We need our own controller for the big turbomolecular pumps we sell to people who build coating and etching tools. It's a mains box that spins the pump motor up, holds its speed, and works the isolation and vent valves. The motor is three-phase: 160 V, 4 A a phase, up to 400 Hz, about 900 W in run-up and 300 W at speed. Mains is 200 to 240 V, 50/60 Hz, on a C13 cord (10 A). The pump's fan or heater, up to 0.8 A, plugs into us through an IEC 60320 sheet F outlet. Tools talk to us by 15-pin and 9-pin D-sub, and valve wires are loose ends up to 1.5 mm². Coasting down takes too long, so take at least 70 W out of the rotor on a stop.

It goes on support rails in a 19-inch rack (IEC 60297), 3U, with a 450 mm opening. The pump cable ends in an upright 18-way plug, 40 mm wide, that needs 170 mm behind the socket. With it plugged in I have 600 mm from front to back; the other cords can run on into the cable duct. Keep it under 17 kg, for rooms at 5 to 40 °C, IP20. People will lean a hand on the lid (200 N) and stand the box on its back on a bench. Mains fuses get changed without opening it. Service swaps worn parts and power electronics without a soldering iron, and two minutes after the pump has stopped and the plug is out nothing inside may be above 60 V.

We'll build 500 a year, and I want parts and labour under 900 euros. We assemble and test here. For the rest we have the usual instrument trade's suppliers: foundries, moulders, turners, sheet-metal and machine shops, printers, extruders, platers, board houses.

The designer's answer:

**What the pump and the mains ask**

The rectified mains gives a bus of 200 × √2 = 283 V to 240 × √2 = 339 V, unloaded. Six transistors turn that into three phases, and a seventh sends braking energy into a resistor. All seven are 600 V, 20 A types, which leaves room above both the bus and the 4 A motor.

The inlet is good for 10 A, so the current's shape matters as much as the power. A rectifier straight into capacitors draws short, high peaks. A choke in the link flattens them, but too large a one starves the motor, whose 160 V takes 160/0.707 = 226 V on the bus. With 25 mH the bus would sag to about 200 V at full power from 200 V mains, and give only 0.707 × 200 = 141 V. So I put in 6 mH. It weighs 2.7 kg, a sixth of the mass I'm allowed.

With it the bus settles at about 240 V on 200 V, 60 Hz mains, 0.85 of the peak. Current then flows from 58° to 155° of each half-wave. Integrated over that span, its mean is 0.105 × 283/(π × 377 × 0.006) = 4.2 A, and 240 × 4.2 comes to the 1,000 W I need. The pulses peak at about 14 A. Their effective value is 1.6 times the mean, 6.7 A, and with the outlet and the small transformer about 7.8 A.

**Where the pump plug goes**

The plug needs 170 mm behind its socket. If the socket sits on the rear wall, handles, front plate, case and plug must share 600 mm. That leaves 600 − 35 − 3 − 170 = 392 mm of case, 83 mm less than the 475 mm I want, over the full width: 36,000 mm² of floor lost. A bay cut into one rear corner, 50 × 196 mm, costs 9,800 mm². The bay wins. The socket's face lies 184 mm in from the rear wall, so the plug stays inside the outline.

The rest of the rear wall, 383 × 131 mm, takes the inlet, outlet, switch, four fuse holders, two D-subs, two rows of spring terminals and two exhaust grilles. Four posts let the unit stand on its back. The fuse caps reach 13 mm behind the wall and the posts 25 mm.

**40 W all day, 80 W on a stop**

I estimate 70 W of losses in running, 40 W of them in the transistors and bridge. The sink is an extrusion with ten fins 28 mm long and 188 mm deep: 10 × 2 × 28 × 188 = 0.105 m². In still air, at about 5 W/m²K, 40 W would lift it by 76 K, which is hopeless in a 40 °C room. With moving air, at 15 W/m²K, the rise is 25 K. So there are two 80 mm fans. I estimate 45 m³/h through the case, and 150 W then warms the air by about 10 K.

Air enters through a band of slots in the front half of the cover and passes two windows in a cross partition. It then runs along the fins and over the power board, and leaves through the grilles. Each fan sits in a bracket shaped as a hood over its grille, which keeps most of the warm air from turning back into the case. Two columns of slots on either side lie outside the hood and may let a little back in.

The brake resistor could share the sink. Then 120 W on 0.105 m² gives a rise of 76 K, and the 80 °C switch on the sink would stop the drive. It gets its own plate instead, 3 mm aluminium with two folded fins, raised 18.5 mm clear of the floor in the front compartment. Plate and resistor show about 0.085 m². At 12 W/m²K, radiation included, 80 W gives 78 K, so about 118 °C in a hot room. If the brake transistor fails short, the 680 ohm resistor takes 339²/680 = 169 W. It is rated 200 W, and a cut-out on the plate opens the live lead at 140 °C.

**A power stage that lifts out**

Soldering the transistors first and screwing them to the sink afterwards would load their leads. I screw the transistors to the sink over an insulating pad, fix sink and power board to one 3 mm aluminium tray, and only then solder, through windows in the tray under the leads. In service, the stage comes out on its tray once its four nuts are off, some ties are cut, and its plugs, receptacles and clips are open. The motor leads part at a plug in the case, and the fans' leads at plugs on the side walls.

Power wires run low along the partition's rear face and pass it in two 25 mm bores. Signals pass it high, and most run on its front face, with earthed steel between. Near the sink and the brake resistor most power bundles lie in glass-fibre sleeve and steel clips.

**A case without its own press tools**

The cost aim settles the case. At 500 a year I don't want dies for large panels, so chassis and cover are turret-punched and folded from 1.5 mm steel, DC01 for the chassis and the stronger HC260LA for the cover, spot-welded where needed and then zinc plated. The turret suits them because the cover alone has 118 × 23 = 2,714 slots. Smaller steel pieces are laser-cut and folded. Aluminium at 2 mm would save about 3.5 kg, but it costs more and spot-welds less readily, and steel already meets the mass limit. Thicker steel doesn't: floor, walls and cover have about 0.54 m² of metal, so 2 mm sheet adds 2.1 kg to a 15 kg unit.

The cover has to take a hand. For 200 N on an 80 mm patch in the plain rear panel, a plate formula gives 3 × 200/(2π × 1.5²) × 2.65 = 112 MPa. The slotted band is weaker, since only 1.5 mm in every 3.5 mm is metal. Spanning from partition to front it would see about 250 MPa. A beam under one of its lands brings that to about 160 MPa. That may still mark soft DC01, so the cover is HC260LA, which is sold with a yield stress of at least 260 MPa: 260/160 = 1.6. Two ledges carry the cover's plain edges at the rear.

The front plate is 3 mm anodised aluminium, laser-cut with the standard rack slots. The posts are moulded in ABS. The post mould and the sink's extrusion die are the main tools of our own. Filter, resistor, choke, transformer, fans, handles and connectors are catalogue items.

**From empty chassis to closed lid**

Weld and plate the chassis with bay wall and ledges, then press in nuts, studs and standoffs. Fit the rear fittings and solder the pump socket's leads while the case is empty. Next come the interface board, the fans on their brackets, the power stage on its tray, the brake plate, the heavy units and the control board. The partition follows, then power wires, signals and ribbons. The front plate goes on with its display and keys already built in. After the electrical test the beam is screwed in and the cover closes on seven screws.

**Against the brief**

The outriggers asked for below aren't in the model that follows yet, and they hold up its release.

- Rack: met. 482.6 × 132.5 mm front, slots 465.1 and 57.15 mm apart; the body is 433 mm wide, under 434 mm over the side screws, for the 450 mm opening.
- Depth: met, 538 mm from handles to posts against 600 mm, pump plug inside.
- Mass: met by estimate, about 15 kg of the 17 kg allowed.
- Mains current: met by estimate, about 7.8 A at 200 V with the 6 mH choke, within the inlet's 10 A.
- Motor supply: not shown yet. At full power from 200 V the bus holds about 240 V, which gives 0.707 × 240 = 170 V for the 160 V motor, only 6% over. Bus ripple and the drops in choke, bridge and transistors still come off that and have to be worked out. If they take it under 160 V, the choke must be smaller, within the inlet's 10 A. Needs a type test as well.
- Braking: 80 W by design, to be tested hot.
- Outlet: met, 1 A for the pump's 0.8 A, fused in both poles.
- Signals and valve wires: met, by the two D-subs and terminals for 1.5 mm².
- 5 to 40 °C: to be tested; I estimate the sink at about 75 °C. That is 5 K under its switch's nominal 80 °C, so the switch's tolerance has to be worked in, and a higher rating chosen if it could stop a healthy drive. A unit right above us in the rack would leave the intake slots only 133.35 − 131 = 2.35 mm. The air flow has to be worked out for that; if it falls short, the intake must move or the buyer be asked for free space above.
- IP20: met at the vents, whose 2 × 4 mm slots keep out the 12 mm test finger.
- Hand on the lid: to be tested. I estimate 160 MPa on the slotted band, whose sheet yields at no less than 260 MPa.
- Standing on its back: missed, though the fuse caps are 12 mm clear of the bench. The right-hand posts bear on single sheet; to be tested at 300 N, twice the weight on one post. The posts are only 101.5 mm apart one way, under a box half a metre tall, so a push can tip it. The posts need outriggers that swing out past floor and cover on the bench and fold within 3U in the rack; their reach has to be worked out from the centre of mass and proved by tilting.
- Fuses: met for the four panel fuses. Two more on the power board need the cover off, but they blow only on a fault inside.
- Service without soldering: met, though some cable ties must be cut. The pump socket has soldered leads, so we stock it as a spare with its leads already on; their far ends plug in or bolt down. The panel fuse holders have push-on tabs for both contacts at the barrel's end, because the panel nut can't pass a barrel with a lead soldered to its side.
- Under 60 V in two minutes: to be tested; I estimate 85 s after standstill.
- 900 euros: not costed; parts and hours have to be priced at 500 a year before release. Folded sheet, catalogue units and few tools of our own serve it.

One more margin is thin. I estimate that the overcurrent latch cuts the transistors in 3.5 µs, while a hot one bears a short for about 4.3 µs at the highest bus voltage. That needs proving before anything ships.

design.py (build123d, millimetres) builds the pieces and their assembly, and ends with product, the parts list, where each made piece names the folder of its shop programs. Its other words: bodies: what moves as one, the first standing still; joins: how the copies of a body hold; joints: a tree, each at 0 in the pose drawn; holds_by: the pair that keeps a setting, or hand, or load; flexible: thin and springy; order: each copy with the way it comes from, and how far; show: about six seconds of the product at work; comes_out: pulls right out; yearly: how many are made in a year; spec: the ratings, loads, sizes and flows of such a product; harnesses: wires and cables with their ends, holds and runs, cut to length. Part 1 of 3:

FILE: design.py
"""Turbomolecular pump controller, 19 inch, 3U. The rear wall lies at y = 0, the left wall at x = 0."""
import math

from build123d import *
from build123d.topology import SkipClean


# Case
WIDTH, DEPTH, HEIGHT = 433, 475, 131
REAR_W, BAY_Y = 383, 196  # the cable bay lies right of and behind these
MID = WIDTH / 2
SHEET = 1.5  # every inside radius is one thickness
TAB_Y = SHEET + 0.05  # the side walls' tabs lie behind the rear wall
ROUND, SLIT = 2 * SHEET, 3
RELIEF = TAB_Y + ROUND
GAP = 0.3
UNDER_COVER = HEIGHT - SHEET  # the cover rests on all that reaches this height
LAP = 21  # weld tabs and return flanges
TAB_SPANS = [(10, 27), (112, UNDER_COVER)]
SPOT_WELDS, SPOT_D, SPOT_DENT = [(REAR_W - 11, z) for z in (18.5, 124)], 5.5, 0.1  # the posts hide those of the left tabs
LIP_H = 16  # the floor's front edge
CLINCH_HOLE, CLEAR, TAP_DRILL = {3: 4.2, 4: 5.4}, {3: 3.4, 4: 4.5}, {3: 2.5, 4: 3.3}
SUNK_HEAD, SUNK_HOLE = {3: 5.6, 4: 7.5}, {3: 3.4, 4: 5.4}  # DIN 965 heads; the holes leave a land under the cone
SUNK_RIM = {3: 0.35, 4: 0.45}  # stands proud of the thin walls
PLATE, SEAT_DEPTH = 3, 0.6  # in aluminium plate an M4 head's cone lies this deep
SEAT_D = SUNK_HEAD[4] + 2 * SEAT_DEPTH

# Vents
VENT, VENT_PITCH = (2, 4), (3.5, 6)
GRILLE_X, GRILLE_Z, GRILLE_COUNT = (65, 261.5), 66.5, (29, 17)
GRILLE_SCREWS = [(54.5, 99.5), (282.5, 99.5)]
BAND_Y, BAND_COUNT = 332, (118, 23)

# Cover
COVER_PLAY, COVER_RELIEF = 0.4, 2
WALL_PLAY = 0.1  # at each end of partition and beam, which draw the walls in so far
COVER_EDGE = SHEET + COVER_PLAY
END_FLANGE, SIDE_FLANGE = 12, 16
END_FLANGE_X, SIDE_FLANGE_Y = 22, (256, 409)
FLANGE_NOTCHES, NOTCH_FLANGE = [(156, 208), (308, 323)], 5  # clear fuse holder, switch and post nut
COVER_SCREW_Z, COVER_SCREW_X = 124.5, (109.5, MID, 284.5)
SIDE_SCREW_Z, SIDE_SCREW_Y = 122, (SIDE_FLANGE_Y[0] + 20, SIDE_FLANGE_Y[1] - 20)
RIB_Y, PAD_D, PAD_H, JIG_D = 243, 12, 0.2, 4
WELD_PADS = [(MID + s * (30 + 80 * k), RIB_Y) for s in (-1, 1) for k in range(3)]
JIG_HOLES = [(MID + 180 * k, RIB_Y) for k in (-1, 0, 1)]
RIB_L, RIB_W, RIB_H = 410, 18, 12
LEDGE_Y, LEDGE_L, LEDGE_W, LEDGE_H = 122, 100, 12, 20

# Front: IEC 60297, 3U
FRONT_W, FRONT_H, FRONT_T, FRONT_CORNER = 482.6, 132.5, 3, 1
RACK_PITCH, RACK_SLOT = (465.1, 57.15), (10.3, 6.8)
FRONT_SCREWS = [(x, z) for x in (11, WIDTH - 11) for z in (22, 110)] + [(MID, 9.5)]
DISPLAY_Z, OVERLAY, FILM = FRONT_H / 2, (170, 104), 0.2
HANDLE_X, HANDLE_PITCH, HANDLE_H, HANDLE_D, HANDLE_TAP = 184, 88, 35, 10, 10
HANDLE_HOLES = [(s * HANDLE_X, t * HANDLE_PITCH / 2) for s in (-1, 1) for t in (-1, 1)]
FRONT_SEATS = [(MID - x, z - DISPLAY_Z, FRONT_T) for x, z in FRONT_SCREWS]

# Rear fittings, x and z
POSTS = [(x, z) for x in (14.5, 315.5) for z in (19, 120.5)]
POST_D, POST_L, POST_BORE, POST_DRAFT, POST_EDGE = 19, 25, 10.4, 1, 2
POST_SEAT, POST_WEB, POST_CORE, POST_BOSS = 15, 2.5, 13.5, 8.5
INLET, INLET_CUT, INLET_PITCH, INLET_T = (136.5, 106), (27.5, 20), 40, 4.5  # IEC 60320 C14
INLET_SCREWS = [(INLET[0] + s * INLET_PITCH / 2, INLET[1]) for s in (-1, 1)]
OUTLET, OUTLET_CUT = (137.5, 62), (32.5, 24.8)  # IEC 60320 sheet F
IEC_PINS, IEC_BACK, TAB_L = [(-7, 2), (7, 2), (0, -2)], 16, 8
SWITCH, SWITCH_CUT, SWITCH_RIM, SWITCH_TILT = (193.5, 109.5), (22, 28.5), 2.2, 8
SWITCH_TABS, SWITCH_BACK = [(-5.5, 0), (5.5, 0), (-5.5, -10), (5.5, -10)], 17
MAIN_FUSES, OUTLET_FUSES = [(167.7, 118), (167.7, 92.5)], [(167.7, 66.5), (198.5, 66.5)]
MAIN_FUSE, OUTLET_FUSE = (6.3, 32), (5, 20)  # cartridge sizes
MAIN_BEZEL, OUTLET_BEZEL = (15, 6), (14.5, 7)
FUSE_THREAD, FUSE_FLATS, CAP_THREAD, CAP_GRIP, FUSE_TABS = 12, 11.4, 9.5, 4, 7.2  # the last is the pitch of the holder's two tabs
PORT_X = 353.5
DSUBS = {15: (94, 25.25, 33.3), 9: (77.5, 16.9, 25)}  # IEC 60807-3: z, shell inside, jack posts apart
DSUB_H, DSUB_PITCH, DSUB_FLANGE, JACK_D, JACK_H = 8.35, (2.77, 2.84), 1, 2.84, 4.8
TERMINAL_Z, TERMINAL_WINDOW, TERMINAL_BLOCK, TERMINAL_PITCH = 44.25, (33.5, 27.5), (32, 12.5, 13.5), 5.08
TERMINAL_ROWS = [TERMINAL_Z + s * 6.75 for s in (1, -1)]
TERMINAL_WAYS = [(k - 2.5) * TERMINAL_PITCH - 1 for k in range(6)]
TERMINAL_SCREWS = [(PORT_X + s * 20.75, TERMINAL_Z) for s in (-1, 1)]
TERMINAL_TAB, TAB_RISE, TAB_STROKE = (4.6, 2.4, 6), 4.6, 1.5
LABELS = {"Warning label": (166.5, 16.5, 64, 26, 1), "Type label": (351.5, 112, 38, 12.5, 1.5), "Serial label": (351, 103, 26.5, 4.5, 0.5)}

# Inside; floor places are x and y
SOCKET, SOCKET_CUT, SOCKET_PITCH = (408, 52), (20, 52), 64
SOCKET_SCREWS = [(SOCKET[0], SOCKET[1] + s * SOCKET_PITCH / 2) for s in (-1, 1)]
SOCKET_CONTACTS, CUP_L = [(x, y) for y in (-21, -15, -9, 9, 15, 21) for x in (-6, 0, 6)], 18  # numbered in rows from below
FAN, FAN_T, FAN_PITCH, FAN_BORE, FAN_HUB, FAN_FLANGE = 80, 25, 71.5, 76.4, 35, 4
FAN_Y, FAN_Z = 6.5, 53
BRACKET_Y, BRACKET_W, BRACKET_H, FOOT = FAN_Y + FAN_T, 87, 118, 17
BRACKET_STUDS = [(s * 22, BRACKET_Y + 11) for s in (-1, 1)]
BRACKET_PILLAR = BRACKET_Y - SHEET
PARTITION_Y, PARTITION_SCREW_Z = 254, (25, 105)
PARTITION_STUDS = [(MID + s * 90, PARTITION_Y + 11) for s in (-1, 1)]
BEAM_Y, BEAM_Z, BEAM_SCREW_Z = BAND_Y + 4.5 * VENT_PITCH[1] - SHEET / 2, 85, (95, 107)  # under a web of the vent band
AIR_WINDOWS, AIR_WINDOW, WINDOW_CORNER = [(70, 50), (295, 50)], (70, 70), 5
SINK, SINK_L, SINK_BASE = (95, 51), 188, 8
FINS, FIN_PITCH, FIN_T, FIN_L = 10, 9, 2, 28
SINK_SCREW_Y = (12, SINK_L - 12)
DEVICE_Y, DEVICE_Z = [37 + 20 * k for k in range(7)], FIN_T / 2 + 3.5 * FIN_PITCH  # TO-247 seats
LEAD_PITCH, LEAD_X, DEVICE_T, BRIDGE_T = 5.45, 3, 5, 8
UPPER_Z, BRIDGE_Y, THERMOSTAT_Y, THERMOSTAT_PITCH = FIN_T / 2 + 6.5 * FIN_PITCH, 45, 115, 24
SPRING_WASHER = (6.2, 3.1, 0.8)  # keeps the transistors pressed on as the pad settles
THERMAL_PAD, THERMAL_PAD_T = (146, 39), 0.5
PCB, STANDOFF = 1.6, 10
POWER_AT, POWER_SIZE = (SINK[0] + THERMAL_PAD_T, SINK[1]), (215, 196)
POWER_HOLES = [(9, 5), (209, 5), (9, 191), (209, 191), (101, 62), (101, 135), (158, 182), (209, 95.5)]
POWER_PORTS = {"dc": (178, 187), "choke": (149, 160), "drive": (100, 100), "brake": [(16, 168), (9, DEVICE_Y[6])], "phases": [(9, y + 10) for y in DEVICE_Y[:6:2]]}
TRAY_X, TRAY_Y, TRAY_STANDOFF, SOLDER_HOLE = (42, 326), (SINK[1], SINK[1] + POWER_SIZE[1]), 12, (16, 14)
TRAY_STUDS = [(x, y) for x in (TRAY_X[0] + 8, TRAY_X[1] - 8) for y in (TRAY_Y[0] + 15, TRAY_Y[1] - 20)]
POWER_Z = SHEET + TRAY_STANDOFF
CONTROL_AT, CONTROL_SIZE = (150, 280), (130, 100)
CONTROL_HOLES = [(x, y) for x in (5, 125) for y in (5, 95)]
CONTROL_PORTS = {"fan 1": (7, 22), "thermostat": (7, 36), "drive": (31, 9), "interface": (66, 9), "sensors": (92, 9), "fan 2": (108, 9), "ac": (122, 25), "keys": (25, 92)}
INTERFACE_GAP, INTERFACE_SIZE, INTERFACE_MID = 12, (70, 104), (9.5, 62)
INTERFACE_PORT = (37, 92)
KEY_GAP, KEY_SIZE = 14, (150, 90)
KEY_HOLES = [(x, y) for x in (-69, 69) for y in (-39, 39)] + [(0, -39)]
KEYS, KEY_D, KEY_LEGS = [(-48 + 32 * k, -22) for k in range(4)], 6.8, (12.5, 5)
LAMPS, KEY_PORT = [(56, 4 + 12 * k) for k in range(3)], (-66, 12)
PIPE_D, PIPE_L, PIPE_HEAD, PIPE_HOLE = 3, 4, 5, 3.2  # light pipes
KEY_H, KEY_SEAT, KEY_STROKE, KEY_PLAY = 16, 2.5, 0.3, 0.7
LCD_Y, LCD_GAP, LCD_BEZEL, LCD_GLASS, LCD_VIEW = 16, 3, (71.3, 24.3, 7.6), (68, 20, 7), (64.5, 16)
LCD_HOLES = [(s * 37.5, LCD_Y + t * 15.5) for s in (-1, 1) for t in (-1, 1)]
LCD_PINS = [(-32 + 2.54 * k, LCD_Y + 15.5) for k in range(16)]
FILTER, FILTER_SIZE, FILTER_PITCH = (355, 110), (50, 60, 30), 75
BRAKE_PLATE, BRAKE_PLATE_SIZE, BRAKE_STANDOFF = (69, 370), (110, 180), 20  # in the air stream, clear of the floor
BRAKE_FIN_L, BRAKE_FIN_H, BRAKE_BEND = 146, 60, 4  # the long edges fold up between the screws and under the beam; inside radius
RESISTOR, RESISTOR_SIZE, RESISTOR_PITCH, CUT_OUT = (62, BRAKE_PLATE[1]), (60, 135, 30), 150, (106, BRAKE_PLATE[1])
BRAKE_POSTS = [(BRAKE_PLATE[0] + s * 48, BRAKE_PLATE[1] + t * 83) for s in (-1, 1) for t in (-1, 1)]
TRANSFORMER, TRANSFORMER_PITCH = (345, 420), 76
CHOKE, CHOKE_PITCH, CHOKE_TABS = (360, 316), (112, 30), [(s * 10, -31, 74) for s in (-1, 1)]
TRANSFORMER_TABS = [(x, y, 26) for x in (-30, 30) for y in (-7, 7)]  # secondary, then primary
THERMOSTAT_TABS, BRIDGE_TABS = [(0, y, 20) for y in (-5.5, 5.5)], 18
UNIT_FOOT, UNIT_TABS, FILTER_ENDS, RESISTOR_ENDS = 1, 13, (-1, 1), (-1,)
EARTH_STUDS, FRONT_EARTH = [(135, 34), (185, 34), (345, 215), (150, 425)], (80, 0)  # for inlet, outlet, pump and front plate
SHEET_STUDS = [(x + u, y) for x in GRILLE_X for u, y in BRACKET_STUDS] + PARTITION_STUDS
FILTER_STUDS, RESISTOR_STUDS, TRANSFORMER_STUDS = [
    [(x, y + s * p / 2) for s in (-1, 1)] for (x, y), p in ((FILTER, FILTER_PITCH), (RESISTOR, RESISTOR_PITCH), (TRANSFORMER, TRANSFORMER_PITCH))]
UNIT_STUDS = FILTER_STUDS + TRANSFORMER_STUDS + [(CHOKE[0] + s * CHOKE_PITCH[0] / 2, CHOKE[1] + t * CHOKE_PITCH[1] / 2) for s in (-1, 1) for t in (-1, 1)]
POWER_POSTS, CONTROL_POSTS = [[(at[0] + x, at[1] + y) for x, y in holes] for at, holes in ((POWER_AT, POWER_HOLES), (CONTROL_AT, CONTROL_HOLES))]

# Ways for the wires: power runs low on the partition's rear face, signals run high and on its front face
PHASE_Z, MAINS_Z, RIBBON_Z, PASS_Z, SIGNAL_Z = 36, 60, INTERFACE_PORT[1], 103, 112
GROMMETS, GROMMET = [(x, MAINS_Z) for x in (128, 365)], (32, 25, 38)  # places; hole, bore and flange
SIGNAL_GROMMETS, SIGNAL_GROMMET = [(x, PASS_Z) for x in (24, 142, 395)], (20, 15, 25)  # the plugs pass the bores
FAN_LEAD, LEAD_GROMMET = (5, 104), (14, 10, 18)
DRIVE_X, INTERFACE_X = [CONTROL_AT[0] + CONTROL_PORTS[port][0] for port in ("drive", "interface")]
RIBBON_SLOT, SLOT_SIZE, EDGING_WALL, EDGING_LIP = (195, PASS_Z), (72, 16), 1, 2.5
BRIDGE_W, TIE_SLOT = 4, (5, 2.5)  # a tie passes two slots in the partition, round the bridge between them
REAR_BRIDGES = {"phase": [(x, PHASE_Z, 0) for x in (155, 250, 342, 380)], "mains": [(x, MAINS_Z, 0) for x in (160, 225, 337)], "fan": [(397, 72, 90)]}  # x, z and turn
FRONT_BRIDGES = {"left": [(55, SIGNAL_Z, 0), (115, SIGNAL_Z, 0), (157, 78, 90)], "right": [(x, SIGNAL_Z, 0) for x in (345, 290)]}
SADDLE_X, SADDLE_Z, SADDLE, SADDLE_HOLE = 32, (98, 109), (9, 9, 4), 4.8  # on the fan brackets: mains below, the fan's lead above
BRACKET_SADDLES = [(s * SADDLE_X, z) for z in SADDLE_Z for s in (-1, 1)]
TIE_BASE, TIE_TUNNEL = (19, 19, 1.2), (4.2, 1.6)
WALL_BASE_Y, WALL_BASE_Z = (85, 155), (98, 62)  # either side of a fan's plug; on the left and the right wall
FLOOR_BASES = [(290, 392, 90), (290, 350, 90), (200, 400, 0), (255, 400, 0)]  # x, y and turn
RIBBON_CLAMP, RIBBON_GAP = (12, 32, 5), (26, 1)
WALL_CLAMPS, REAR_CLAMPS, FRONT_CLAMP_Z = (60, 165), (345, 250), 70
CLIP_W, CLIP_WALL, CLIP_FOOT, CLIP_REACH = 10, 2, 1.6, 12  # P-clips; the reach is from screw to bundle
CLIP_BORES = {"Sink clip": 7, "Pair clip": 6}
SINK_CLIP_Y, PHASE_CLIP_Y = (94, 164), 179
CLIP_STUDS, BRAKE_CLIP = [(325, 31, 0), (343, 192, -90), (412, 283, -90), (412, 375, -90)], (99, 318, -90)  # x, y and turn
EARTH_TURNS, RING_L, RING_Z = (150, 160, 0, 30, 90), 16, 2.2  # the way each ring's barrel points, and its mouth

UP, DOWN = (Align.CENTER, Align.CENTER, Align.MIN), (Align.CENTER, Align.CENTER, Align.MAX)
CUT = Mode.SUBTRACT


# Places: z points out of the face

def on_rear(x, z, y=0):
    return Location((x, y, z), (90, 0, 0))


def on_front(x, z, y=DEPTH):
    return Location((x, y, z), (90, 180, 0))


def on_sides(ys, zs):
    return [Location((x, y, z), (0, turn, 0)) for x, turn in ((0, -90), (WIDTH, 90)) for y in ys for z in zs]


def in_side(right, y, z):
    """On the inside of the left wall, or of the right wall beside the bay."""
    return Plane(((SHEET, REAR_W - SHEET)[right], y, z), (0, 1, 0), ((1, -1)[right], 0, 0)).location


def on_sink(y, z, x=0):
    return Plane.YZ.offset(x).location * Pos(y, z)


def behind(places, depth):
    return [place * Location((0, 0, -depth), (180, 0, 0)) for place in places]


def raised(places, height):
    return [place * Pos(0, 0, height) for place in places]


def on_floor(points, z):
    return [Pos(x, y, z) for x, y in points]


def turned(points, z):
    return [Location((x, y, z), turn) for x, y, turn in points]


SINK_AT = Pos(*SINK, SHEET + PLATE)
SINK_SCREWS = behind([SINK_AT * Pos(-SINK_BASE / 2, y) for y in SINK_SCREW_Y], PLATE)
SINK_TAPS = [(3, y, DEVICE_Z) for y in DEVICE_Y] + [(3, THERMOSTAT_Y + s * THERMOSTAT_PITCH / 2, UPPER_Z) for s in (-1, 1)] + [(4, y, UPPER_Z) for y in (BRIDGE_Y, PHASE_CLIP_Y)]
SINK_THREAD, SINK_DRILL, SINK_H = 11, 14, (FINS - 1) * FIN_PITCH + FIN_T
SINK_BLIND_TAPS = behind([Pos(-SINK_BASE / 2, y) for y in SINK_SCREW_Y], 0) + [Pos(-SINK_BASE / 2, y, SINK_H) for y in SINK_CLIP_Y]
RESISTOR_AT, CUT_OUT_AT = Pos(*RESISTOR, BRAKE_STANDOFF + PLATE), Location((*CUT_OUT, BRAKE_STANDOFF + PLATE), 90)
CUT_OUT_EARS = [CUT_OUT_AT * Pos(s * THERMOSTAT_PITCH / 2, 0) for s in (-1, 1)]
COVER_SCREWS = [on_rear(x, COVER_SCREW_Z) for x in COVER_SCREW_X] + on_sides(SIDE_SCREW_Y, [SIDE_SCREW_Z])
COVER_NUTS = behind(COVER_SCREWS[:3], 2 * SHEET) + behind(COVER_SCREWS[3:], COVER_EDGE + SHEET)
PARTITION_SCREWS = on_sides([PARTITION_STUDS[0][1]], PARTITION_SCREW_Z)
BEAM_SCREWS = on_sides([BEAM_Y + 11], BEAM_SCREW_Z)


def slab(xs, ys, zs):
    """A flat of sheet between the given faces."""
    with BuildPart() as flat:
        with Locations(tuple(sum(span) / 2 for span in (xs, ys, zs))):
            Box(*[abs(b - a) for a, b in (xs, ys, zs)])
    return flat.part


def bend(start, end, inward):
    """A right-angle bend whose outer faces would meet from start to end; inward is the diagonal into the corner."""
    edge = Vector(end) - Vector(start)
    with BuildPart() as arc:
        with BuildSketch(Plane(Vector(start) + Vector(inward) * ROUND, -Vector(inward), edge)):
            Polygon((0, 0), (ROUND, -ROUND), (ROUND + SHEET, 0), (ROUND, ROUND), align=None)
            with Locations(Rot(0, 0, 180)):
                Circle(ROUND, mode=Mode.INTERSECT)
                Circle(SHEET, mode=CUT)
        extrude(amount=edge.length)
    return arc.part


def vent_field(x, y, count):
    return [(x + (i - (count[0] - 1) / 2) * VENT_PITCH[0], y + (j - (count[1] - 1) / 2) * VENT_PITCH[1]) for j in range(count[1]) for i in range(count[0])]


def grille_vents():
    """Both grilles, less the lands under the posts, the two screws and the inlet's ear."""
    lands = [(p, 10) for p in POSTS] + [(p, 5) for p in GRILLE_SCREWS]
    at_inlet = lambda x, z: abs(x - INLET[0]) < 28 and z > INLET[1] - 12
    return [p for x in GRILLE_X for p in vent_field(x, GRILLE_Z, GRILLE_COUNT) if not at_inlet(*p) and all(math.dist(p, c) > r for c, r in lands)]


def rim(x, y, w, h):
    return Wire.make_polygon([(x + a * w / 2, y + b * h / 2) for a, b in ((-1, -1), (1, -1), (1, 1), (-1, 1))])


def perforated(sketch, centres):
    """The faces of a vented flat: a strip for each column of vents, and the land round them."""
    strips = []
    for x in sorted({x for x, _ in centres}):
        ys = [y for column, y in centres if column == x]
        strips.append(Face(rim(x, (ys[0] + ys[-1]) / 2, VENT_PITCH[0], ys[-1] - ys[0] + VENT_PITCH[1]), [rim(x, y, *VENT) for y in ys]))
    return Sketch((sketch - [Face(strip.outer_wire()) for strip in strips]).faces() + strips)


def dsub_outline(ways, grow):
    """The inside of a plug's shell, grown all round."""
    with BuildSketch(mode=Mode.PRIVATE) as shape:
        Trapezoid(DSUBS[ways][1] + 1 + 2.4 * grow, DSUB_H + 2 * grow, 80, rotation=180)
        fillet(shape.vertices(), 2.5 + grow)
    return shape.sketch


def dsub_pins(ways):
    rows = (((ways + 1) // 2, 1), (ways // 2, -1))
    return [((k - (n - 1) / 2) * DSUB_PITCH[0], s * DSUB_PITCH[1] / 2) for n, s in rows for k in range(n)]


def iec_outline(w, h, corner):
    with BuildSketch(mode=Mode.PRIVATE) as shape:
        Rectangle(w, h)
        chamfer(shape.vertices().group_by(Axis.Y)[0], corner)
        fillet(shape.vertices(), 2)
    return shape.sketch


# Made pieces

def make_chassis(welded=True):
    with BuildSketch() as rear:
        with Locations((0, RELIEF)):
            Rectangle(REAR_W, HEIGHT - RELIEF, align=Align.MIN)
        with Locations((RELIEF, ROUND)):
            Rectangle(REAR_W - 2 * RELIEF, RELIEF, align=Align.MIN)
        for at, size in ((INLET, INLET_CUT), (OUTLET, OUTLET_CUT), (SWITCH, SWITCH_CUT), ((PORT_X, TERMINAL_Z), TERMINAL_WINDOW)):
            with Locations(at):
                Rectangle(*size, mode=CUT)
        with Locations(*MAIN_FUSES, *OUTLET_FUSES):
            add(fuse_barrel(0.2), mode=CUT)
        for ways, (z, _, pitch) in DSUBS.items():
            with Locations((PORT_X, z)):
                add(dsub_outline(ways, 0.8), mode=CUT)
                with GridLocations(pitch, 0, 2, 1):
                    Circle(1.55, mode=CUT)
        for places, d in ((INLET_SCREWS, CLINCH_HOLE[3]), (POSTS[:2], CLEAR[4]), (POSTS[2:], CLINCH_HOLE[4])):
            with Locations(*places):
                Circle(d / 2, mode=CUT)
    wall = Plane.XZ * perforated(rear.sketch, grille_vents())
    with BuildPart() as chassis:
        with BuildSketch():  # floor
            front = DEPTH - ROUND
            Polygon((RELIEF, ROUND), (REAR_W - RELIEF, ROUND), (REAR_W - RELIEF, RELIEF), (REAR_W - ROUND, RELIEF), (REAR_W - ROUND, BAY_Y - SLIT),
                    (REAR_W - RELIEF, BAY_Y - SLIT), (REAR_W - RELIEF, BAY_Y), (WIDTH - ROUND, BAY_Y), (WIDTH - ROUND, front), (ROUND, front),
                    (ROUND, RELIEF), (RELIEF, RELIEF), align=None)
            for places, d in ((SHEET_STUDS + UNIT_STUDS + TRAY_STUDS + EARTH_STUDS + [p[:2] for p in CLIP_STUDS], 4), (CONTROL_POSTS + BRAKE_POSTS, CLINCH_HOLE[3])):
                with Locations(*places):
                    Circle(d / 2, mode=CUT)
        extrude(amount=SHEET)
        add(bend((RELIEF, 0, 0), (REAR_W - RELIEF, 0, 0), (0, 1, 1)))
        add(bend((LAP + SLIT, DEPTH, 0), (WIDTH - LAP - SLIT, DEPTH, 0), (0, -1, 1)))
        add(slab((LAP + SLIT, WIDTH - LAP - SLIT), (DEPTH - SHEET, DEPTH), (ROUND, LIP_H)))
        for x, s, y0, y1 in ((0, 1, RELIEF, front), (REAR_W, -1, RELIEF, BAY_Y - SLIT), (WIDTH, -1, BAY_Y, front)):  # side walls
            add(bend((x, y0, 0), (x, y1, 0), (s, 0, 1)))
            add(slab((x, x + s * SHEET), (y0, y1), (ROUND, HEIGHT)))
        for x, s in ((0, 1), (REAR_W, -1)):  # rear corners: tabs lap the rear wall
            add(slab((x, x + s * SHEET), (SHEET + GAP, RELIEF), (TAB_SPANS[0][1] + SLIT, TAB_SPANS[1][0] - SLIT)))
            for z0, z1 in TAB_SPANS:
                add(bend((x, TAB_Y, z0), (x, TAB_Y, z1), (s, 1, 0)))
                add(slab((x + s * ROUND, x + s * LAP), (TAB_Y, TAB_Y + SHEET), (z0, z1)))
        for x, s in ((0, 1), (WIDTH, -1)):  # return flanges for the front plate
            add(bend((x, DEPTH, LIP_H / 2), (x, DEPTH, UNDER_COVER), (s, -1, 0)))
            add(slab((x + s * ROUND, x + s * LAP), (DEPTH - SHEET, DEPTH), (LIP_H / 2, UNDER_COVER)))
        with Locations(*[on_front(x, z) for x, z in FRONT_SCREWS], *[on_rear(x, z, TAB_Y) for x, z in POSTS[:2]]):
            Cylinder(CLINCH_HOLE[4] / 2, SHEET, align=DOWN, mode=CUT)
        with SkipClean():
            extrude(wall, SHEET, dir=(0, 1, 0), clean=False)
            for d, places in ((3, COVER_SCREWS + PARTITION_SCREWS + BEAM_SCREWS + [on_rear(*p) for p in TERMINAL_SCREWS]), (4, [on_rear(*p) for p in GRILLE_SCREWS])):
                with Locations(*places):
                    CounterSinkHole(SUNK_HOLE[d] / 2, SUNK_HEAD[d] / 2, SHEET, 90)
            if welded:
                with Locations(*[on_rear(*p) for p in SPOT_WELDS]):
                    Hole(SPOT_D / 2, SPOT_DENT)
    return chassis.part


def make_bay_wall():
    left, right, back = REAR_W - 2 * SHEET, WIDTH - SHEET, BAY_Y + SHEET
    low, high = RELIEF, UNDER_COVER
    with BuildPart() as wall:
        add(slab((left + ROUND, right - ROUND), (BAY_Y, back), (SHEET, HEIGHT)))
        add(bend((left, back, low), (left, back, high), (1, -1, 0)))
        add(bend((right, BAY_Y, low), (right, BAY_Y, high), (-1, 1, 0)))
        add(slab((left, left + SHEET), (back - LAP, back - ROUND), (low, high)))  # weld flanges
        add(slab((right - SHEET, right), (BAY_Y + ROUND, BAY_Y + LAP), (low, high)))
        with BuildSketch(Plane.XZ.offset(-BAY_Y)):
            with Locations(SOCKET):
                Rectangle(*SOCKET_CUT)
            with Locations(*SOCKET_SCREWS):
                Circle(CLINCH_HOLE[3] / 2)
        extrude(amount=-SHEET, mode=CUT)
    return wall.part


def make_cover(drilled=True):
    inner, low = UNDER_COVER, HEIGHT - END_FLANGE
    ends = ((SHEET, 1, REAR_W - END_FLANGE_X), (DEPTH - COVER_PLAY, -1, WIDTH - END_FLANGE_X))
    sides, (y0, y1) = ((COVER_EDGE, 1), (WIDTH - COVER_EDGE, -1)), SIDE_FLANGE_Y
    with BuildSketch() as top:
        Polygon((COVER_EDGE, COVER_EDGE), (REAR_W - COVER_EDGE, COVER_EDGE), (REAR_W - COVER_EDGE, BAY_Y + COVER_EDGE),
                (WIDTH - COVER_EDGE, BAY_Y + COVER_EDGE), (WIDTH - COVER_EDGE, DEPTH - COVER_PLAY), (COVER_EDGE, DEPTH - COVER_PLAY), align=None)
        folds = [(Pos((END_FLANGE_X + x1) / 2, y), x1 - END_FLANGE_X) for y, _, x1 in ends] + [(Location((x, (y0 + y1) / 2), 90), y1 - y0) for x, _ in sides]
        for place, length in folds:
            with Locations(place):
                Rectangle(length, 2 * ROUND, mode=CUT)
                with GridLocations(length + COVER_RELIEF, 0, 2, 1):
                    Rectangle(COVER_RELIEF, 2 * ROUND + SHEET, mode=CUT)
        with Locations(*JIG_HOLES):
            Circle(JIG_D / 2, mode=CUT)
        with Locations(*WELD_PADS):
            Circle(PAD_D / 2, mode=CUT)
    deck = Pos(0, 0, inner) * perforated(top.sketch, vent_field(MID, BAND_Y, BAND_COUNT))
    with BuildPart() as cover:
        for y, s, x1 in ends:
            add(bend((END_FLANGE_X, y, HEIGHT), (x1, y, HEIGHT), (0, s, -1)))
            add(slab((END_FLANGE_X, x1), (y, y + s * SHEET), (low, HEIGHT - ROUND)))
        for notch in FLANGE_NOTCHES:
            add(slab(notch, (0, ROUND), (low, HEIGHT - NOTCH_FLANGE)), mode=CUT)
        for x, s in sides:
            add(bend((x, y0, HEIGHT), (x, y1, HEIGHT), (s, 0, -1)))
            add(slab((x, x + s * SHEET), (y0, y1), (HEIGHT - SIDE_FLANGE, HEIGHT - ROUND)))
        if drilled:  # the nuts' holes lie too near the bends to be punched
            with Locations(*COVER_NUTS):
                Hole(CLINCH_HOLE[3] / 2, SHEET)
        with Locations(*on_floor(WELD_PADS, inner - PAD_H)):  # half-sheared weld pads
            Cylinder(PAD_D / 2, SHEET, align=UP)
        with SkipClean():
            extrude(deck, SHEET, dir=(0, 0, 1), clean=False)
    return cover.part


def make_cover_rib():
    top, edge, xs = UNDER_COVER - PAD_H, RIB_Y + RIB_W / 2, (MID - RIB_L / 2, MID + RIB_L / 2)
    with BuildPart() as rib:
        add(slab(xs, (edge - RIB_W, edge - ROUND), (top - SHEET, top)))
        add(bend((xs[0], edge, top), (xs[1], edge, top), (0, -1, -1)))
        add(slab(xs, (edge - SHEET, edge), (top - RIB_H, top - ROUND)))
        with Locations(*on_floor(JIG_HOLES, top)):
            Hole(JIG_D / 2)
    return rib.part


def make_ledge():  # carries the cover's plain edges
    ys = (-LEDGE_L / 2, LEDGE_L / 2)
    with BuildPart() as ledge:
        add(slab((0, SHEET), ys, (-LEDGE_H, -ROUND)))
        add(bend((0, ys[0], 0), (0, ys[1], 0), (1, 0, -1)))
        add(slab((ROUND, LEDGE_W), ys, (-SHEET, 0)))
    return ledge.part


def cross_wall(y, bottom, flange_from, screws):
    """A web between the side walls, folded along its lower edge and at both ends. Its top corners clear the cover's flanges."""
    foot, inset, flange_to = (LAP, WIDTH - LAP), SHEET + WALL_PLAY, HEIGHT - SIDE_FLANGE - 1
    with BuildPart() as wall:
        add(slab((inset + ROUND, WIDTH - inset - ROUND), (y, y + SHEET), (bottom + ROUND, UNDER_COVER)))
        chamfer(wall.edges().filter_by(Axis.Y).group_by(Axis.Z)[-1], 2)
        add(bend((foot[0], y, bottom), (foot[1], y, bottom), (0, 1, 1)))
        add(slab(foot, (y + ROUND, y + FOOT), (bottom, bottom + SHEET)))
        for x, s in ((inset, 1), (WIDTH - inset, -1)):
            add(bend((x, y, flange_from), (x, y, flange_to), (s, 1, 0)))
            add(slab((x, x + s * SHEET), (y + ROUND, y + FOOT), (flange_from, flange_to)))
        with Locations(*screws):
            Hole(CLINCH_HOLE[3] / 2, inset + SHEET)
    return wall.part


def make_cover_beam():
    return cross_wall(BEAM_Y, BEAM_Z, BEAM_Z + ROUND, BEAM_SCREWS)


def make_partition():
    with BuildPart() as partition:
        add(cross_wall(PARTITION_Y, SHEET, LIP_H / 2, PARTITION_SCREWS))
        with BuildSketch(Plane.XZ.offset(-PARTITION_Y)):
            with Locations(*AIR_WINDOWS):
                RectangleRounded(*AIR_WINDOW, WINDOW_CORNER)
            for places, d in ((GROMMETS, GROMMET[0]), (SIGNAL_GROMMETS, SIGNAL_GROMMET[0])):
                with Locations(*places):
                    Circle(d / 2)
            with Locations(RIBBON_SLOT):
                RectangleRounded(*SLOT_SIZE, WINDOW_CORNER)
            with Locations(*turned(sum((REAR_BRIDGES | FRONT_BRIDGES).values(), []), 0)), GridLocations(0, BRIDGE_W + TIE_SLOT[1], 1, 2):
                RectangleRounded(*TIE_SLOT, 0.8)
        extrude(amount=-SHEET, mode=CUT)
        with Locations(*PARTITION_STUDS):
            Hole(CLEAR[4] / 2, 2 * SHEET)
    return partition.part


def make_fan_bracket():  # a hood over the grille, which keeps the exhaust from turning back
    half, y, top = BRACKET_W / 2, BRACKET_Y, BRACKET_H
    xs, ys, zs = (ROUND - half, half - ROUND), (SHEET + GAP, y + SHEET - ROUND), (SHEET + ROUND, top - ROUND)
    pillars = [(x - middle, z) for (x, z), middle in zip(GRILLE_SCREWS, GRILLE_X)]  # one for either grille
    with BuildPart() as bracket:
        add(slab(xs, (y + ROUND, y + FOOT), (SHEET, 2 * SHEET)))
        add(bend((xs[0], y, SHEET), (xs[1], y, SHEET), (0, 1, 1)))
        add(slab(xs, (y, y + SHEET), zs))
        add(bend((xs[0], y + SHEET, top), (xs[1], y + SHEET, top), (0, -1, -1)))
        add(slab(xs, ys, (top - SHEET, top)))
        for s in (-1, 1):
            add(bend((s * half, y + SHEET, zs[0]), (s * half, y + SHEET, zs[1]), (-s, -1, 0)))
            add(slab((s * half, s * (half - SHEET)), ys, zs))
        with Locations(on_rear(0, FAN_Z, y)):
            Hole(FAN_BORE / 2, SHEET)
            with GridLocations(FAN_PITCH, FAN_PITCH, 2, 2):
                Hole(CLEAR[4] / 2, SHEET)
        for places, d in ((pillars, CLEAR[4]), (BRACKET_SADDLES, SADDLE_HOLE), ([FAN_LEAD], LEAD_GROMMET[0])):
            with Locations(*[on_rear(*p, y) for p in places]):
                Hole(d / 2, SHEET)
        with Locations(*BRACKET_STUDS):
            Hole(CLEAR[4] / 2, 2 * SHEET)
    return bracket.part


def make_tray(drilled=True):  # holds heat sink and power board as one while the transistors are soldered, and after
    with BuildPart() as tray:
        add(slab(TRAY_X, TRAY_Y, (SHEET, SHEET + PLATE)))
        fillet(tray.edges().filter_by(Axis.Z), 4)
        with BuildSketch(Plane.XY.offset(SHEET)):
            with Locations(*[(POWER_AT[0] + LEAD_X + 3, POWER_AT[1] + y) for y in DEVICE_Y]):  # for the soldering iron
                RectangleRounded(*SOLDER_HOLE, 2)
            for places, d in ((TRAY_STUDS, 5), (POWER_POSTS, CLINCH_HOLE[3])):
                with Locations(*places):
                    Circle(d / 2)
        extrude(amount=PLATE, mode=CUT)
        if drilled:
            with Locations(*SINK_SCREWS):
                CounterSinkHole(CLEAR[4] / 2, SEAT_D / 2, PLATE, 90)
    return tray.part


def make_brake_plate():  # sheds the resistor's heat by two fins, and leads it to the cut-out
    ears = [(ear.position.X, ear.position.Y) for ear in CUT_OUT_EARS]
    width, outer = BRAKE_PLATE_SIZE[0], BRAKE_BEND + PLATE
    with BuildPart() as plate:
        with BuildSketch(), Locations(BRAKE_PLATE):
            RectangleRounded(*BRAKE_PLATE_SIZE, 4)
            Rectangle(width, BRAKE_FIN_L, mode=CUT)
            with GridLocations(width, BRAKE_FIN_L + PLATE, 2, 2):  # bend reliefs
                SlotOverall(2 * (outer + PLATE), PLATE, mode=CUT)
        extrude(amount=PLATE)
        with BuildSketch(Plane.XZ.offset(-BRAKE_PLATE[1])), Locations((BRAKE_PLATE[0], BRAKE_FIN_H)):
            RectangleRounded(width, 2 * BRAKE_FIN_H, outer)
            RectangleRounded(width - 2 * PLATE, 2 * (BRAKE_FIN_H - PLATE), BRAKE_BEND, mode=CUT)
            Rectangle(width, BRAKE_FIN_H, align=(Align.CENTER, Align.MIN), mode=CUT)
        extrude(amount=BRAKE_FIN_L / 2, both=True)
        for places, d in ((BRAKE_POSTS + RESISTOR_STUDS + [BRAKE_CLIP[:2]], 4), (ears, CLINCH_HOLE[3])):
            with Locations(*places):
                Hole(d / 2)
    return plate.part


def front_blank():
    with BuildPart() as plate:
        with BuildSketch():
            RectangleRounded(FRONT_W, FRONT_H, FRONT_CORNER)
            with GridLocations(*RACK_PITCH, 2, 2):
                SlotOverall(*RACK_SLOT, mode=CUT)
            with Locations((0, LCD_Y)):
                Rectangle(LCD_BEZEL[0] + 1, LCD_BEZEL[1] + 1, mode=CUT)
            for places, d in ((KEYS, KEY_D + 2 * KEY_PLAY), (HANDLE_HOLES, CLEAR[4]), (KEY_HOLES, CLINCH_HOLE[3]), ([FRONT_EARTH], 4)):
                with Locations(*places):
                    Circle(d / 2, mode=CUT)
        extrude(amount=FRONT_T)
    return plate.part


def make_front_plate():
    with BuildPart() as plate:
        add(front_blank())
        with Locations(*FRONT_SEATS):
            CounterSinkHole(CLEAR[4] / 2, SEAT_D / 2, counter_sink_angle=90)
        with Locations(*on_floor(LAMPS, FRONT_T)):
            CounterSinkHole(PIPE_HOLE / 2, PIPE_HEAD / 2, counter_sink_angle=90)
    return plate.part


def make_overlay():  # clear film over display and lamps
    with BuildPart() as overlay:
        with BuildSketch():
            RectangleRounded(*OVERLAY, 4)
            with Locations(*KEYS):
                Circle(KEY_D / 2 + KEY_PLAY + GAP, mode=CUT)
        extrude(amount=FILM)
    return overlay.part


def make_label(name):
    with BuildPart() as label:
        with BuildSketch():
            RectangleRounded(*LABELS[name][2:])
        extrude(amount=FILM)
    return label.part


def make_post():
    draft, web = math.tan(math.radians(POST_DRAFT)), POST_SEAT - POST_WEB
    with BuildPart() as post:
        with BuildSketch(Plane.XZ) as section:
            Polygon((POST_CORE / 2, 0), (POST_D / 2, 0), (POST_D / 2 - POST_L * draft, POST_L), (POST_BORE / 2, POST_L),
                    (POST_BORE / 2 - (POST_L - POST_SEAT) * draft, POST_SEAT), (CLEAR[4] / 2, POST_SEAT), (CLEAR[4] / 2 + POST_SEAT * draft, 0),
                    (POST_BOSS / 2, 0), (POST_BOSS / 2 + web * draft, web), (POST_CORE / 2 - web * draft, web), align=None)
            fillet(section.vertices().group_by(Axis.Y)[-1].sort_by(Axis.X)[-1], POST_EDGE)
            fillet(section.vertices().filter_by(lambda v: POST_BOSS / 2 < v.X < POST_CORE / 2 and v.Y > 0), 0.8)
        revolve(axis=Axis.Z)
    return post.part


def sink_section():
    with BuildSketch() as section:
        Rectangle(SINK_BASE + FIN_L, SINK_H, align=(Align.MAX, Align.MIN))
        with Locations(*[(-SINK_BASE - FIN_L, FIN_T / 2 + (k + 0.5) * FIN_PITCH) for k in range(FINS - 1)]):
            RectangleRounded(2 * FIN_L, FIN_PITCH - FIN_T, 1, mode=CUT)
        corners = section.vertices().group_by(Axis.X)
        fillet(corners[0] + corners[-1], 0.5)
    return section.sketch


def make_heat_sink():
    section = sink_section()
    with BuildPart() as sink:
        extrude(Plane.XZ * section, SINK_L, dir=(0, 1, 0))
        for d, y, z in SINK_TAPS:
            with Locations(on_sink(y, z)):
                Hole(d / 2, SINK_BASE)
        with Locations(*SINK_BLIND_TAPS):  # M4
            Hole(2, SINK_THREAD)
            Hole(TAP_DRILL[4] / 2, SINK_DRILL)
    return sink.part


def make_thermal_pad():
    with BuildPart() as pad:
        with Locations((DEVICE_Y[3], DEVICE_Z - 10)):
            Box(*THERMAL_PAD, THERMAL_PAD_T, align=UP)
        fillet(pad.edges().filter_by(Axis.Z), 2)
        with Locations(*[(y, DEVICE_Z) for y in DEVICE_Y]):
            Hole(CLEAR[3] / 2)
    return pad.part


def board(size, middle, holes):
    """A bare circuit board; holes: diameter and places."""
    with BuildPart() as laminate:
        with BuildSketch():
            with Locations(middle):
                Rectangle(*size)
            for d, places in holes:
                with Locations(*places):
                    Circle(d / 2, mode=CUT)
        extrude(amount=PCB)
    return laminate.part


def make_power_board():
    leads = [(LEAD_X, y + k * LEAD_PITCH) for y in DEVICE_Y for k in (-1, 0, 1)]
    return board(POWER_SIZE, Vector(POWER_SIZE) / 2, [(3.2, POWER_HOLES), (1.5, leads), (1.75, POWER_PORTS["phases"] + POWER_PORTS["brake"])])


def make_control_board():
    return board(CONTROL_SIZE, Vector(CONTROL_SIZE) / 2, [(3.2, CONTROL_HOLES)])


def make_interface_board():
    pins = [(x, DSUBS[ways][0] + y) for ways in DSUBS for x, y in dsub_pins(ways)]
    ways = [(-x, z) for x in TERMINAL_WAYS for z in TERMINAL_ROWS]
    return board(INTERFACE_SIZE, INTERFACE_MID, [(3.2, [(PORT_X - x, z) for x, z in TERMINAL_SCREWS]), (1, pins), (1.3, ways)])

def make_key_board():
    legs = [Pos(key) * leg for key in KEYS for leg in GridLocations(*KEY_LEGS, 2, 2)]
    return board(KEY_SIZE, (0, 0), [(3.2, KEY_HOLES), (2.2, LCD_HOLES), (1, LCD_PINS), (1.3, legs)])


# Fasteners and wiring hardware; clinch heads, washers' teeth and splits are left off

def make_sleeve(outside, bore, length):
    with BuildPart() as sleeve:
        Cylinder(outside / 2, length, align=UP)
        Hole(bore / 2)
    return sleeve.part


def make_nut(d, flats, height):
    with BuildPart() as nut:
        with BuildSketch():
            RegularPolygon(flats / 2, 6, major_radius=False)
        extrude(amount=height)
        Hole(d / 2)
    return nut.part


def make_lock_nut():  # M4, nylon insert
    with BuildPart() as nut:
        add([make_nut(4, 7, 3.2), make_sleeve(6.6, 4, 5)])
    return nut.part


def make_pillar(d, flats, length):
    with BuildPart() as pillar:
        add(make_nut(d, flats, length), rotation=(0, 0, 30))
        chamfer(pillar.edges().filter_by(GeomType.CIRCLE), 0.4)
    return pillar.part


def make_rod(d, length):
    with BuildPart() as rod:
        Cylinder(d / 2, length, align=UP)
    return rod.part


def make_clinch_nut(d):
    outside, height = {3: (6.3, 1.5), 4: (7.9, 2)}[d]
    with BuildPart() as nut:
        Cylinder(outside / 2, height, align=UP)
        Cylinder(CLINCH_HOLE[d] / 2, 0.9, align=DOWN)
        Hole(d / 2)
    return nut.part


def make_screw(d, length, sunk=False):
    """Cross-recessed, with a pan or a countersunk head."""
    head, top = (SUNK_HEAD[d], SUNK_RIM[d]) if sunk else {2: (4, 1.6), 3: (5.6, 2.4), 4: (8, 3.1)}[d]
    with BuildPart() as screw:
        Cylinder(head / 2, top, align=UP)
        if sunk:
            Cone(d / 2, head / 2, (head - d) / 2, align=DOWN)
        else:
            fillet(screw.edges().sort_by(Axis.Z)[-1], top / 2)
        Cylinder(d / 2, length - top if sunk else length, align=DOWN)
        with BuildSketch(Plane.XZ, Plane.YZ):
            Polygon((-d / 2, top), (0, top - 0.6 * d), (d / 2, top), align=None)
        extrude(amount=d / 8, both=True, mode=CUT)
    return screw.part


def make_jack_post():  # 4-40 UNC
    with BuildPart() as post:
        add(make_nut(JACK_D, 4.75, JACK_H))
        Cylinder(2.8, 1, align=UP)
        Cylinder(JACK_D / 2, 6, align=DOWN)
    return post.part


def make_ring_terminal():
    with BuildPart() as ring:
        Cylinder(4.25, 0.8, align=UP)
        add(slab((0, 9), (-1.7, 1.7), (0, 0.8)))
        with Locations((RING_L - 4, 0, RING_Z)):
            Cylinder(2, 8, rotation=(0, 90, 0))
        Hole(2.15)
    return ring.part


def make_grommet(hole, bore, flange):
    with BuildPart() as grommet:
        with Locations((0, 0, 1), (0, 0, -SHEET - 1)):
            Cylinder(flange / 2, 2)
        fillet(grommet.edges().filter_by(GeomType.CIRCLE), 0.8)
        Cylinder(hole / 2, SHEET, align=DOWN)
        Hole(bore / 2)
    return grommet.part


def tie_cradle():
    """A block with a tunnel for the tie. On all holders the bundle runs along x."""
    with BuildPart() as cradle:
        Box(*SADDLE, align=UP)
        with Locations((0, 0, TIE_BASE[2])):
            Box(TIE_TUNNEL[0], SADDLE[1], TIE_TUNNEL[1], align=UP, mode=CUT)
    return cradle.part


def make_saddle():
    with BuildPart() as saddle:
        add(tie_cradle())
        Cylinder(SADDLE_HOLE / 2 - 0.1, SHEET, align=DOWN)
        with Locations((0, 0, -SHEET)):  # split arrowhead
            Cone(1.5, SADDLE_HOLE / 2 + 0.4, 4, align=DOWN)
        Box(1.8, 6, 6, align=DOWN, mode=CUT)
    return saddle.part


def make_tie_base():
    with BuildPart() as base:
        Box(*TIE_BASE, align=UP)
        fillet(base.edges().filter_by(Axis.Z), 2)
        add(tie_cradle())
    return base.part


def make_ribbon_clamp():
    with BuildPart() as clamp:
        Box(*RIBBON_CLAMP, align=UP)
        fillet(clamp.edges().filter_by(Axis.Z), 1)
        with Locations((0, 0, RIBBON_CLAMP[2] / 2)):
            Box(RIBBON_CLAMP[0], *RIBBON_GAP, mode=CUT)
    return clamp.part


def make_edging(w, h):  # lines a window that wires pass through or cross
    with BuildPart() as edging:
        with BuildSketch(Plane.XY, Plane.XY.offset(-SHEET - EDGING_WALL)):
            RectangleRounded(w + 2 * EDGING_LIP, h + 2 * EDGING_LIP, WINDOW_CORNER + EDGING_LIP)
        extrude(amount=EDGING_WALL)
        with BuildSketch():
            RectangleRounded(w, h, WINDOW_CORNER)
        extrude(amount=-SHEET)
        with BuildSketch():
            RectangleRounded(w - 2 * EDGING_WALL, h - 2 * EDGING_WALL, WINDOW_CORNER - EDGING_WALL)
        extrude(amount=SHEET + EDGING_WALL, both=True, mode=CUT)
    return edging.part


def make_p_clip(bore):  # band and cushion are drawn as one
    outer = bore / 2 + CLIP_WALL
    with BuildPart() as clip:
        add(slab((-CLIP_W / 2, CLIP_W / 2), (-CLIP_W / 2, CLIP_REACH), (0, CLIP_FOOT)))
        fillet(clip.edges().filter_by(Axis.Z).group_by(Axis.Y)[0], 4)
        with BuildSketch(Plane.YZ), Locations((CLIP_REACH, outer)):
            Circle(outer)
            Circle(bore / 2, mode=CUT)
        extrude(amount=CLIP_W / 2, both=True)
        Hole(CLEAR[4] / 2)
    return clip.part


def make_light_pipe():  # the overlay keeps its head in the seat
    with BuildPart() as pipe:
        Cylinder(PIPE_D / 2, PIPE_L, align=DOWN)
        Cone(PIPE_D / 2, PIPE_HEAD / 2, (PIPE_HEAD - PIPE_D) / 2, align=DOWN)
    return pipe.part


def make_handle():
    half, top = HANDLE_PITCH / 2, HANDLE_H - HANDLE_D / 2
    with BuildPart() as handle:
        with BuildLine(Plane.YZ):
            FilletPolyline((-half, 0), (-half, top), (half, top), (half, 0), radius=12)
        with BuildSketch(), Locations((0, -half)):
            Circle(HANDLE_D / 2)
        sweep()
        with GridLocations(0, HANDLE_PITCH, 1, 2):
            Cylinder(2, HANDLE_TAP, align=UP, mode=CUT)
    return handle.part


# Bought units

def iec_body(cut):
    with BuildPart() as body:
        Box(cut[0] - GAP, cut[1] - GAP, IEC_BACK, align=DOWN)
        with Locations(*IEC_PINS):
            Box(0.8, 6.3, IEC_BACK + TAB_L, align=DOWN)
    return body.part


def make_inlet():
    mouth = iec_outline(24.6, 16.6, 5)
    with BuildPart() as inlet:
        with BuildSketch() as flange:
            Polygon((-31, 0), (-14, -12), (14, -12), (31, 0), (14, 12), (-14, 12), align=None)
            fillet(flange.vertices(), 7.5)
        extrude(amount=INLET_T)
        with BuildSketch():
            RectangleRounded(29, 21.5, 3)
        extrude(amount=6.5)
        fillet(inlet.edges().group_by(Axis.Z)[-1], 0.8)
        add(iec_body(INLET_CUT))
        extrude(Pos(0, 0, -10) * mouth, 16.5, dir=(0, 0, 1), mode=CUT)
        for place, length in zip(on_floor(IEC_PINS, -10), (12, 12, 15)):  # earth makes first
            with Locations(place):
                Box(2, 4, length, align=UP)
        with Locations((-INLET_PITCH / 2, 0, INLET_T), (INLET_PITCH / 2, 0, INLET_T)):
            CounterSinkHole(CLEAR[3] / 2, SUNK_HEAD[3] / 2, counter_sink_angle=90)
    return inlet.part


def snaps(length):
    """Two barbs that spring out behind the wall, at the ends of a cut-out."""
    with BuildPart() as barbs:
        with BuildSketch(Plane.YZ):
            Polygon((length / 2 - GAP, -SHEET), (length / 2 - GAP, -10), (length / 2 + 0.5, -SHEET), align=None)
            mirror(about=Plane.YZ)
        extrude(amount=4, both=True)
    return barbs.part


def make_outlet():
    moat = iec_outline(29.5, 21.5, 6) - iec_outline(23, 15.6, 4.5)
    with BuildPart() as outlet:
        with BuildSketch():
            RectangleRounded(35, 28, 2)
        extrude(amount=5)
        fillet(outlet.edges().group_by(Axis.Z)[-1], 0.6)
        add([iec_body(OUTLET_CUT), snaps(OUTLET_CUT[1])])
        with BuildSketch(Plane.XY.offset(5)):
            add(moat)
            with Locations(*IEC_PINS):
                Rectangle(2.4, 5)
        extrude(amount=-18, mode=CUT)
    return outlet.part


def make_switch():
    with BuildPart() as housing:
        Box(25, 31, SWITCH_RIM, align=UP)
        fillet(housing.edges().filter_by(Axis.Z), 1)
        chamfer(housing.edges().group_by(Axis.Z)[-1], 0.5)
        Box(SWITCH_CUT[0] - GAP, SWITCH_CUT[1] - GAP, SWITCH_BACK, align=DOWN)
        add(snaps(SWITCH_CUT[1]))
        with Locations(*SWITCH_TABS):
            Box(6.3, 0.8, SWITCH_BACK + TAB_L, align=DOWN)
        with Locations((0, 0, SWITCH_RIM / 2)):
            Box(19.3, 26, 14, mode=CUT)
            Cylinder(0.65, 21, rotation=(0, 90, 0), mode=CUT)
    return housing.part


def make_rocker():
    with BuildPart() as rocker:
        with BuildSketch(Plane.YZ):
            Circle(12.8)
            Polygon((0, 2.5), (-13, 4.5), (-13, -2), (13, -2), (13, 4.5), align=None, mode=Mode.INTERSECT)
        extrude(amount=9.5, both=True)
        Cylinder(0.6, 20.8, rotation=(0, 90, 0))
    return rocker.part


def fuse_barrel(play):
    """Thread with two flats against turning."""
    with BuildSketch(mode=Mode.PRIVATE) as barrel:
        Circle((FUSE_THREAD + play) / 2)
        Rectangle(FUSE_FLATS + play, 2 * FUSE_THREAD, mode=Mode.INTERSECT)
    return barrel.sketch


def make_fuse_holder(bezel, fuse):
    with BuildPart() as holder:
        Cylinder(bezel[0] / 2, bezel[1], align=UP)
        fillet(holder.edges().sort_by(Axis.Z)[-1], 0.6)
        extrude(fuse_barrel(0), 9, dir=(0, 0, -1))
        Cylinder(4.75, fuse[1], align=DOWN)
        with GridLocations(0, FUSE_TABS, 1, 2):  # end and side contacts; the panel nut passes over both
            Box(4.8, 0.8, fuse[1] + TAB_L, align=DOWN)
        Cylinder(CAP_THREAD / 2, bezel[1], align=UP, mode=CUT)
        with Locations((0, 0, bezel[1])):
            Hole(CAP_THREAD / 2 + 0.5, 1.5)
        Hole(fuse[0] / 2 + 0.2, fuse[1] - CAP_GRIP)
    return holder.part


def make_main_fuse_cap():
    with BuildPart() as cap:
        with Locations((0, 0, MAIN_BEZEL[1])):
            Cylinder(6.7, 7, align=UP)
            fillet(cap.edges().sort_by(Axis.Z)[-1], 0.6)
            with PolarLocations(6.9, 24):  # grip flutes
                Cylinder(0.5, 7, align=UP, mode=CUT)
        Cylinder(CAP_THREAD / 2, MAIN_BEZEL[1], align=UP)
        Hole(MAIN_FUSE[0] / 2, CAP_GRIP)
    return cap.part


def make_outlet_fuse_cap():
    with BuildPart() as cap:
        Cylinder(CAP_THREAD / 2, OUTLET_BEZEL[1], align=UP)
        Hole(OUTLET_FUSE[0] / 2, CAP_GRIP)
        with Locations((0, 0, OUTLET_BEZEL[1])):
            Box(1.3, 7, 3, rotation=(0, 0, 35), mode=CUT)
    return cap.part


def make_dsub_shell(ways):
    pitch = DSUBS[ways][2]
    with BuildPart() as shell:
        with BuildSketch():
            RectangleRounded(pitch + 6, 12.5, 1)
        extrude(amount=-DSUB_FLANGE)
        extrude(dsub_outline(ways, 0.45), 6, dir=(0, 0, 1))
        extrude(dsub_outline(ways, 0), 6, both=True, mode=CUT)
        with GridLocations(pitch, 0, 2, 1):
            Cylinder(2.5, INTERFACE_GAP, align=DOWN)
            Hole(JACK_D / 2, 7)
    return shell.part


def make_dsub_pins(ways):
    with BuildPart() as pins:
        with Locations(*dsub_pins(ways)):
            Cylinder(0.5, 5, align=UP)
            Cylinder(0.3, INTERFACE_GAP + 3, align=DOWN)
    return pins.part


def make_dsub_insert(ways):
    with BuildPart() as insert:
        extrude(dsub_outline(ways, 0), INTERFACE_GAP, dir=(0, 0, -1))
        with Locations(*dsub_pins(ways)):
            Hole(0.3)
    return insert.part


def make_terminal_block():
    with BuildPart() as block:
        Box(*TERMINAL_BLOCK, align=DOWN)
        with Locations(*[(x, 0) for x in TERMINAL_WAYS]):
            Cylinder(0.5, TERMINAL_BLOCK[2] + 3, align=DOWN)
            with Locations((0, 0.8)):
                CounterSinkHole(1.4, 1.8, 9)
            with Locations((TERMINAL_PITCH / 2, 0.3)):  # test slot
                Box(0.7, 4, 4, mode=CUT)
            with Locations((0, TAB_RISE)):
                Box(TERMINAL_TAB[0] + 0.1, TERMINAL_TAB[1] + 0.1, TERMINAL_TAB[2], align=DOWN, mode=CUT)
    return block.part


def make_terminal_tab():
    with BuildPart() as tab:
        Box(*TERMINAL_TAB, align=DOWN)
        Box(3.4, 0.7, 1, mode=CUT)
    return tab.part
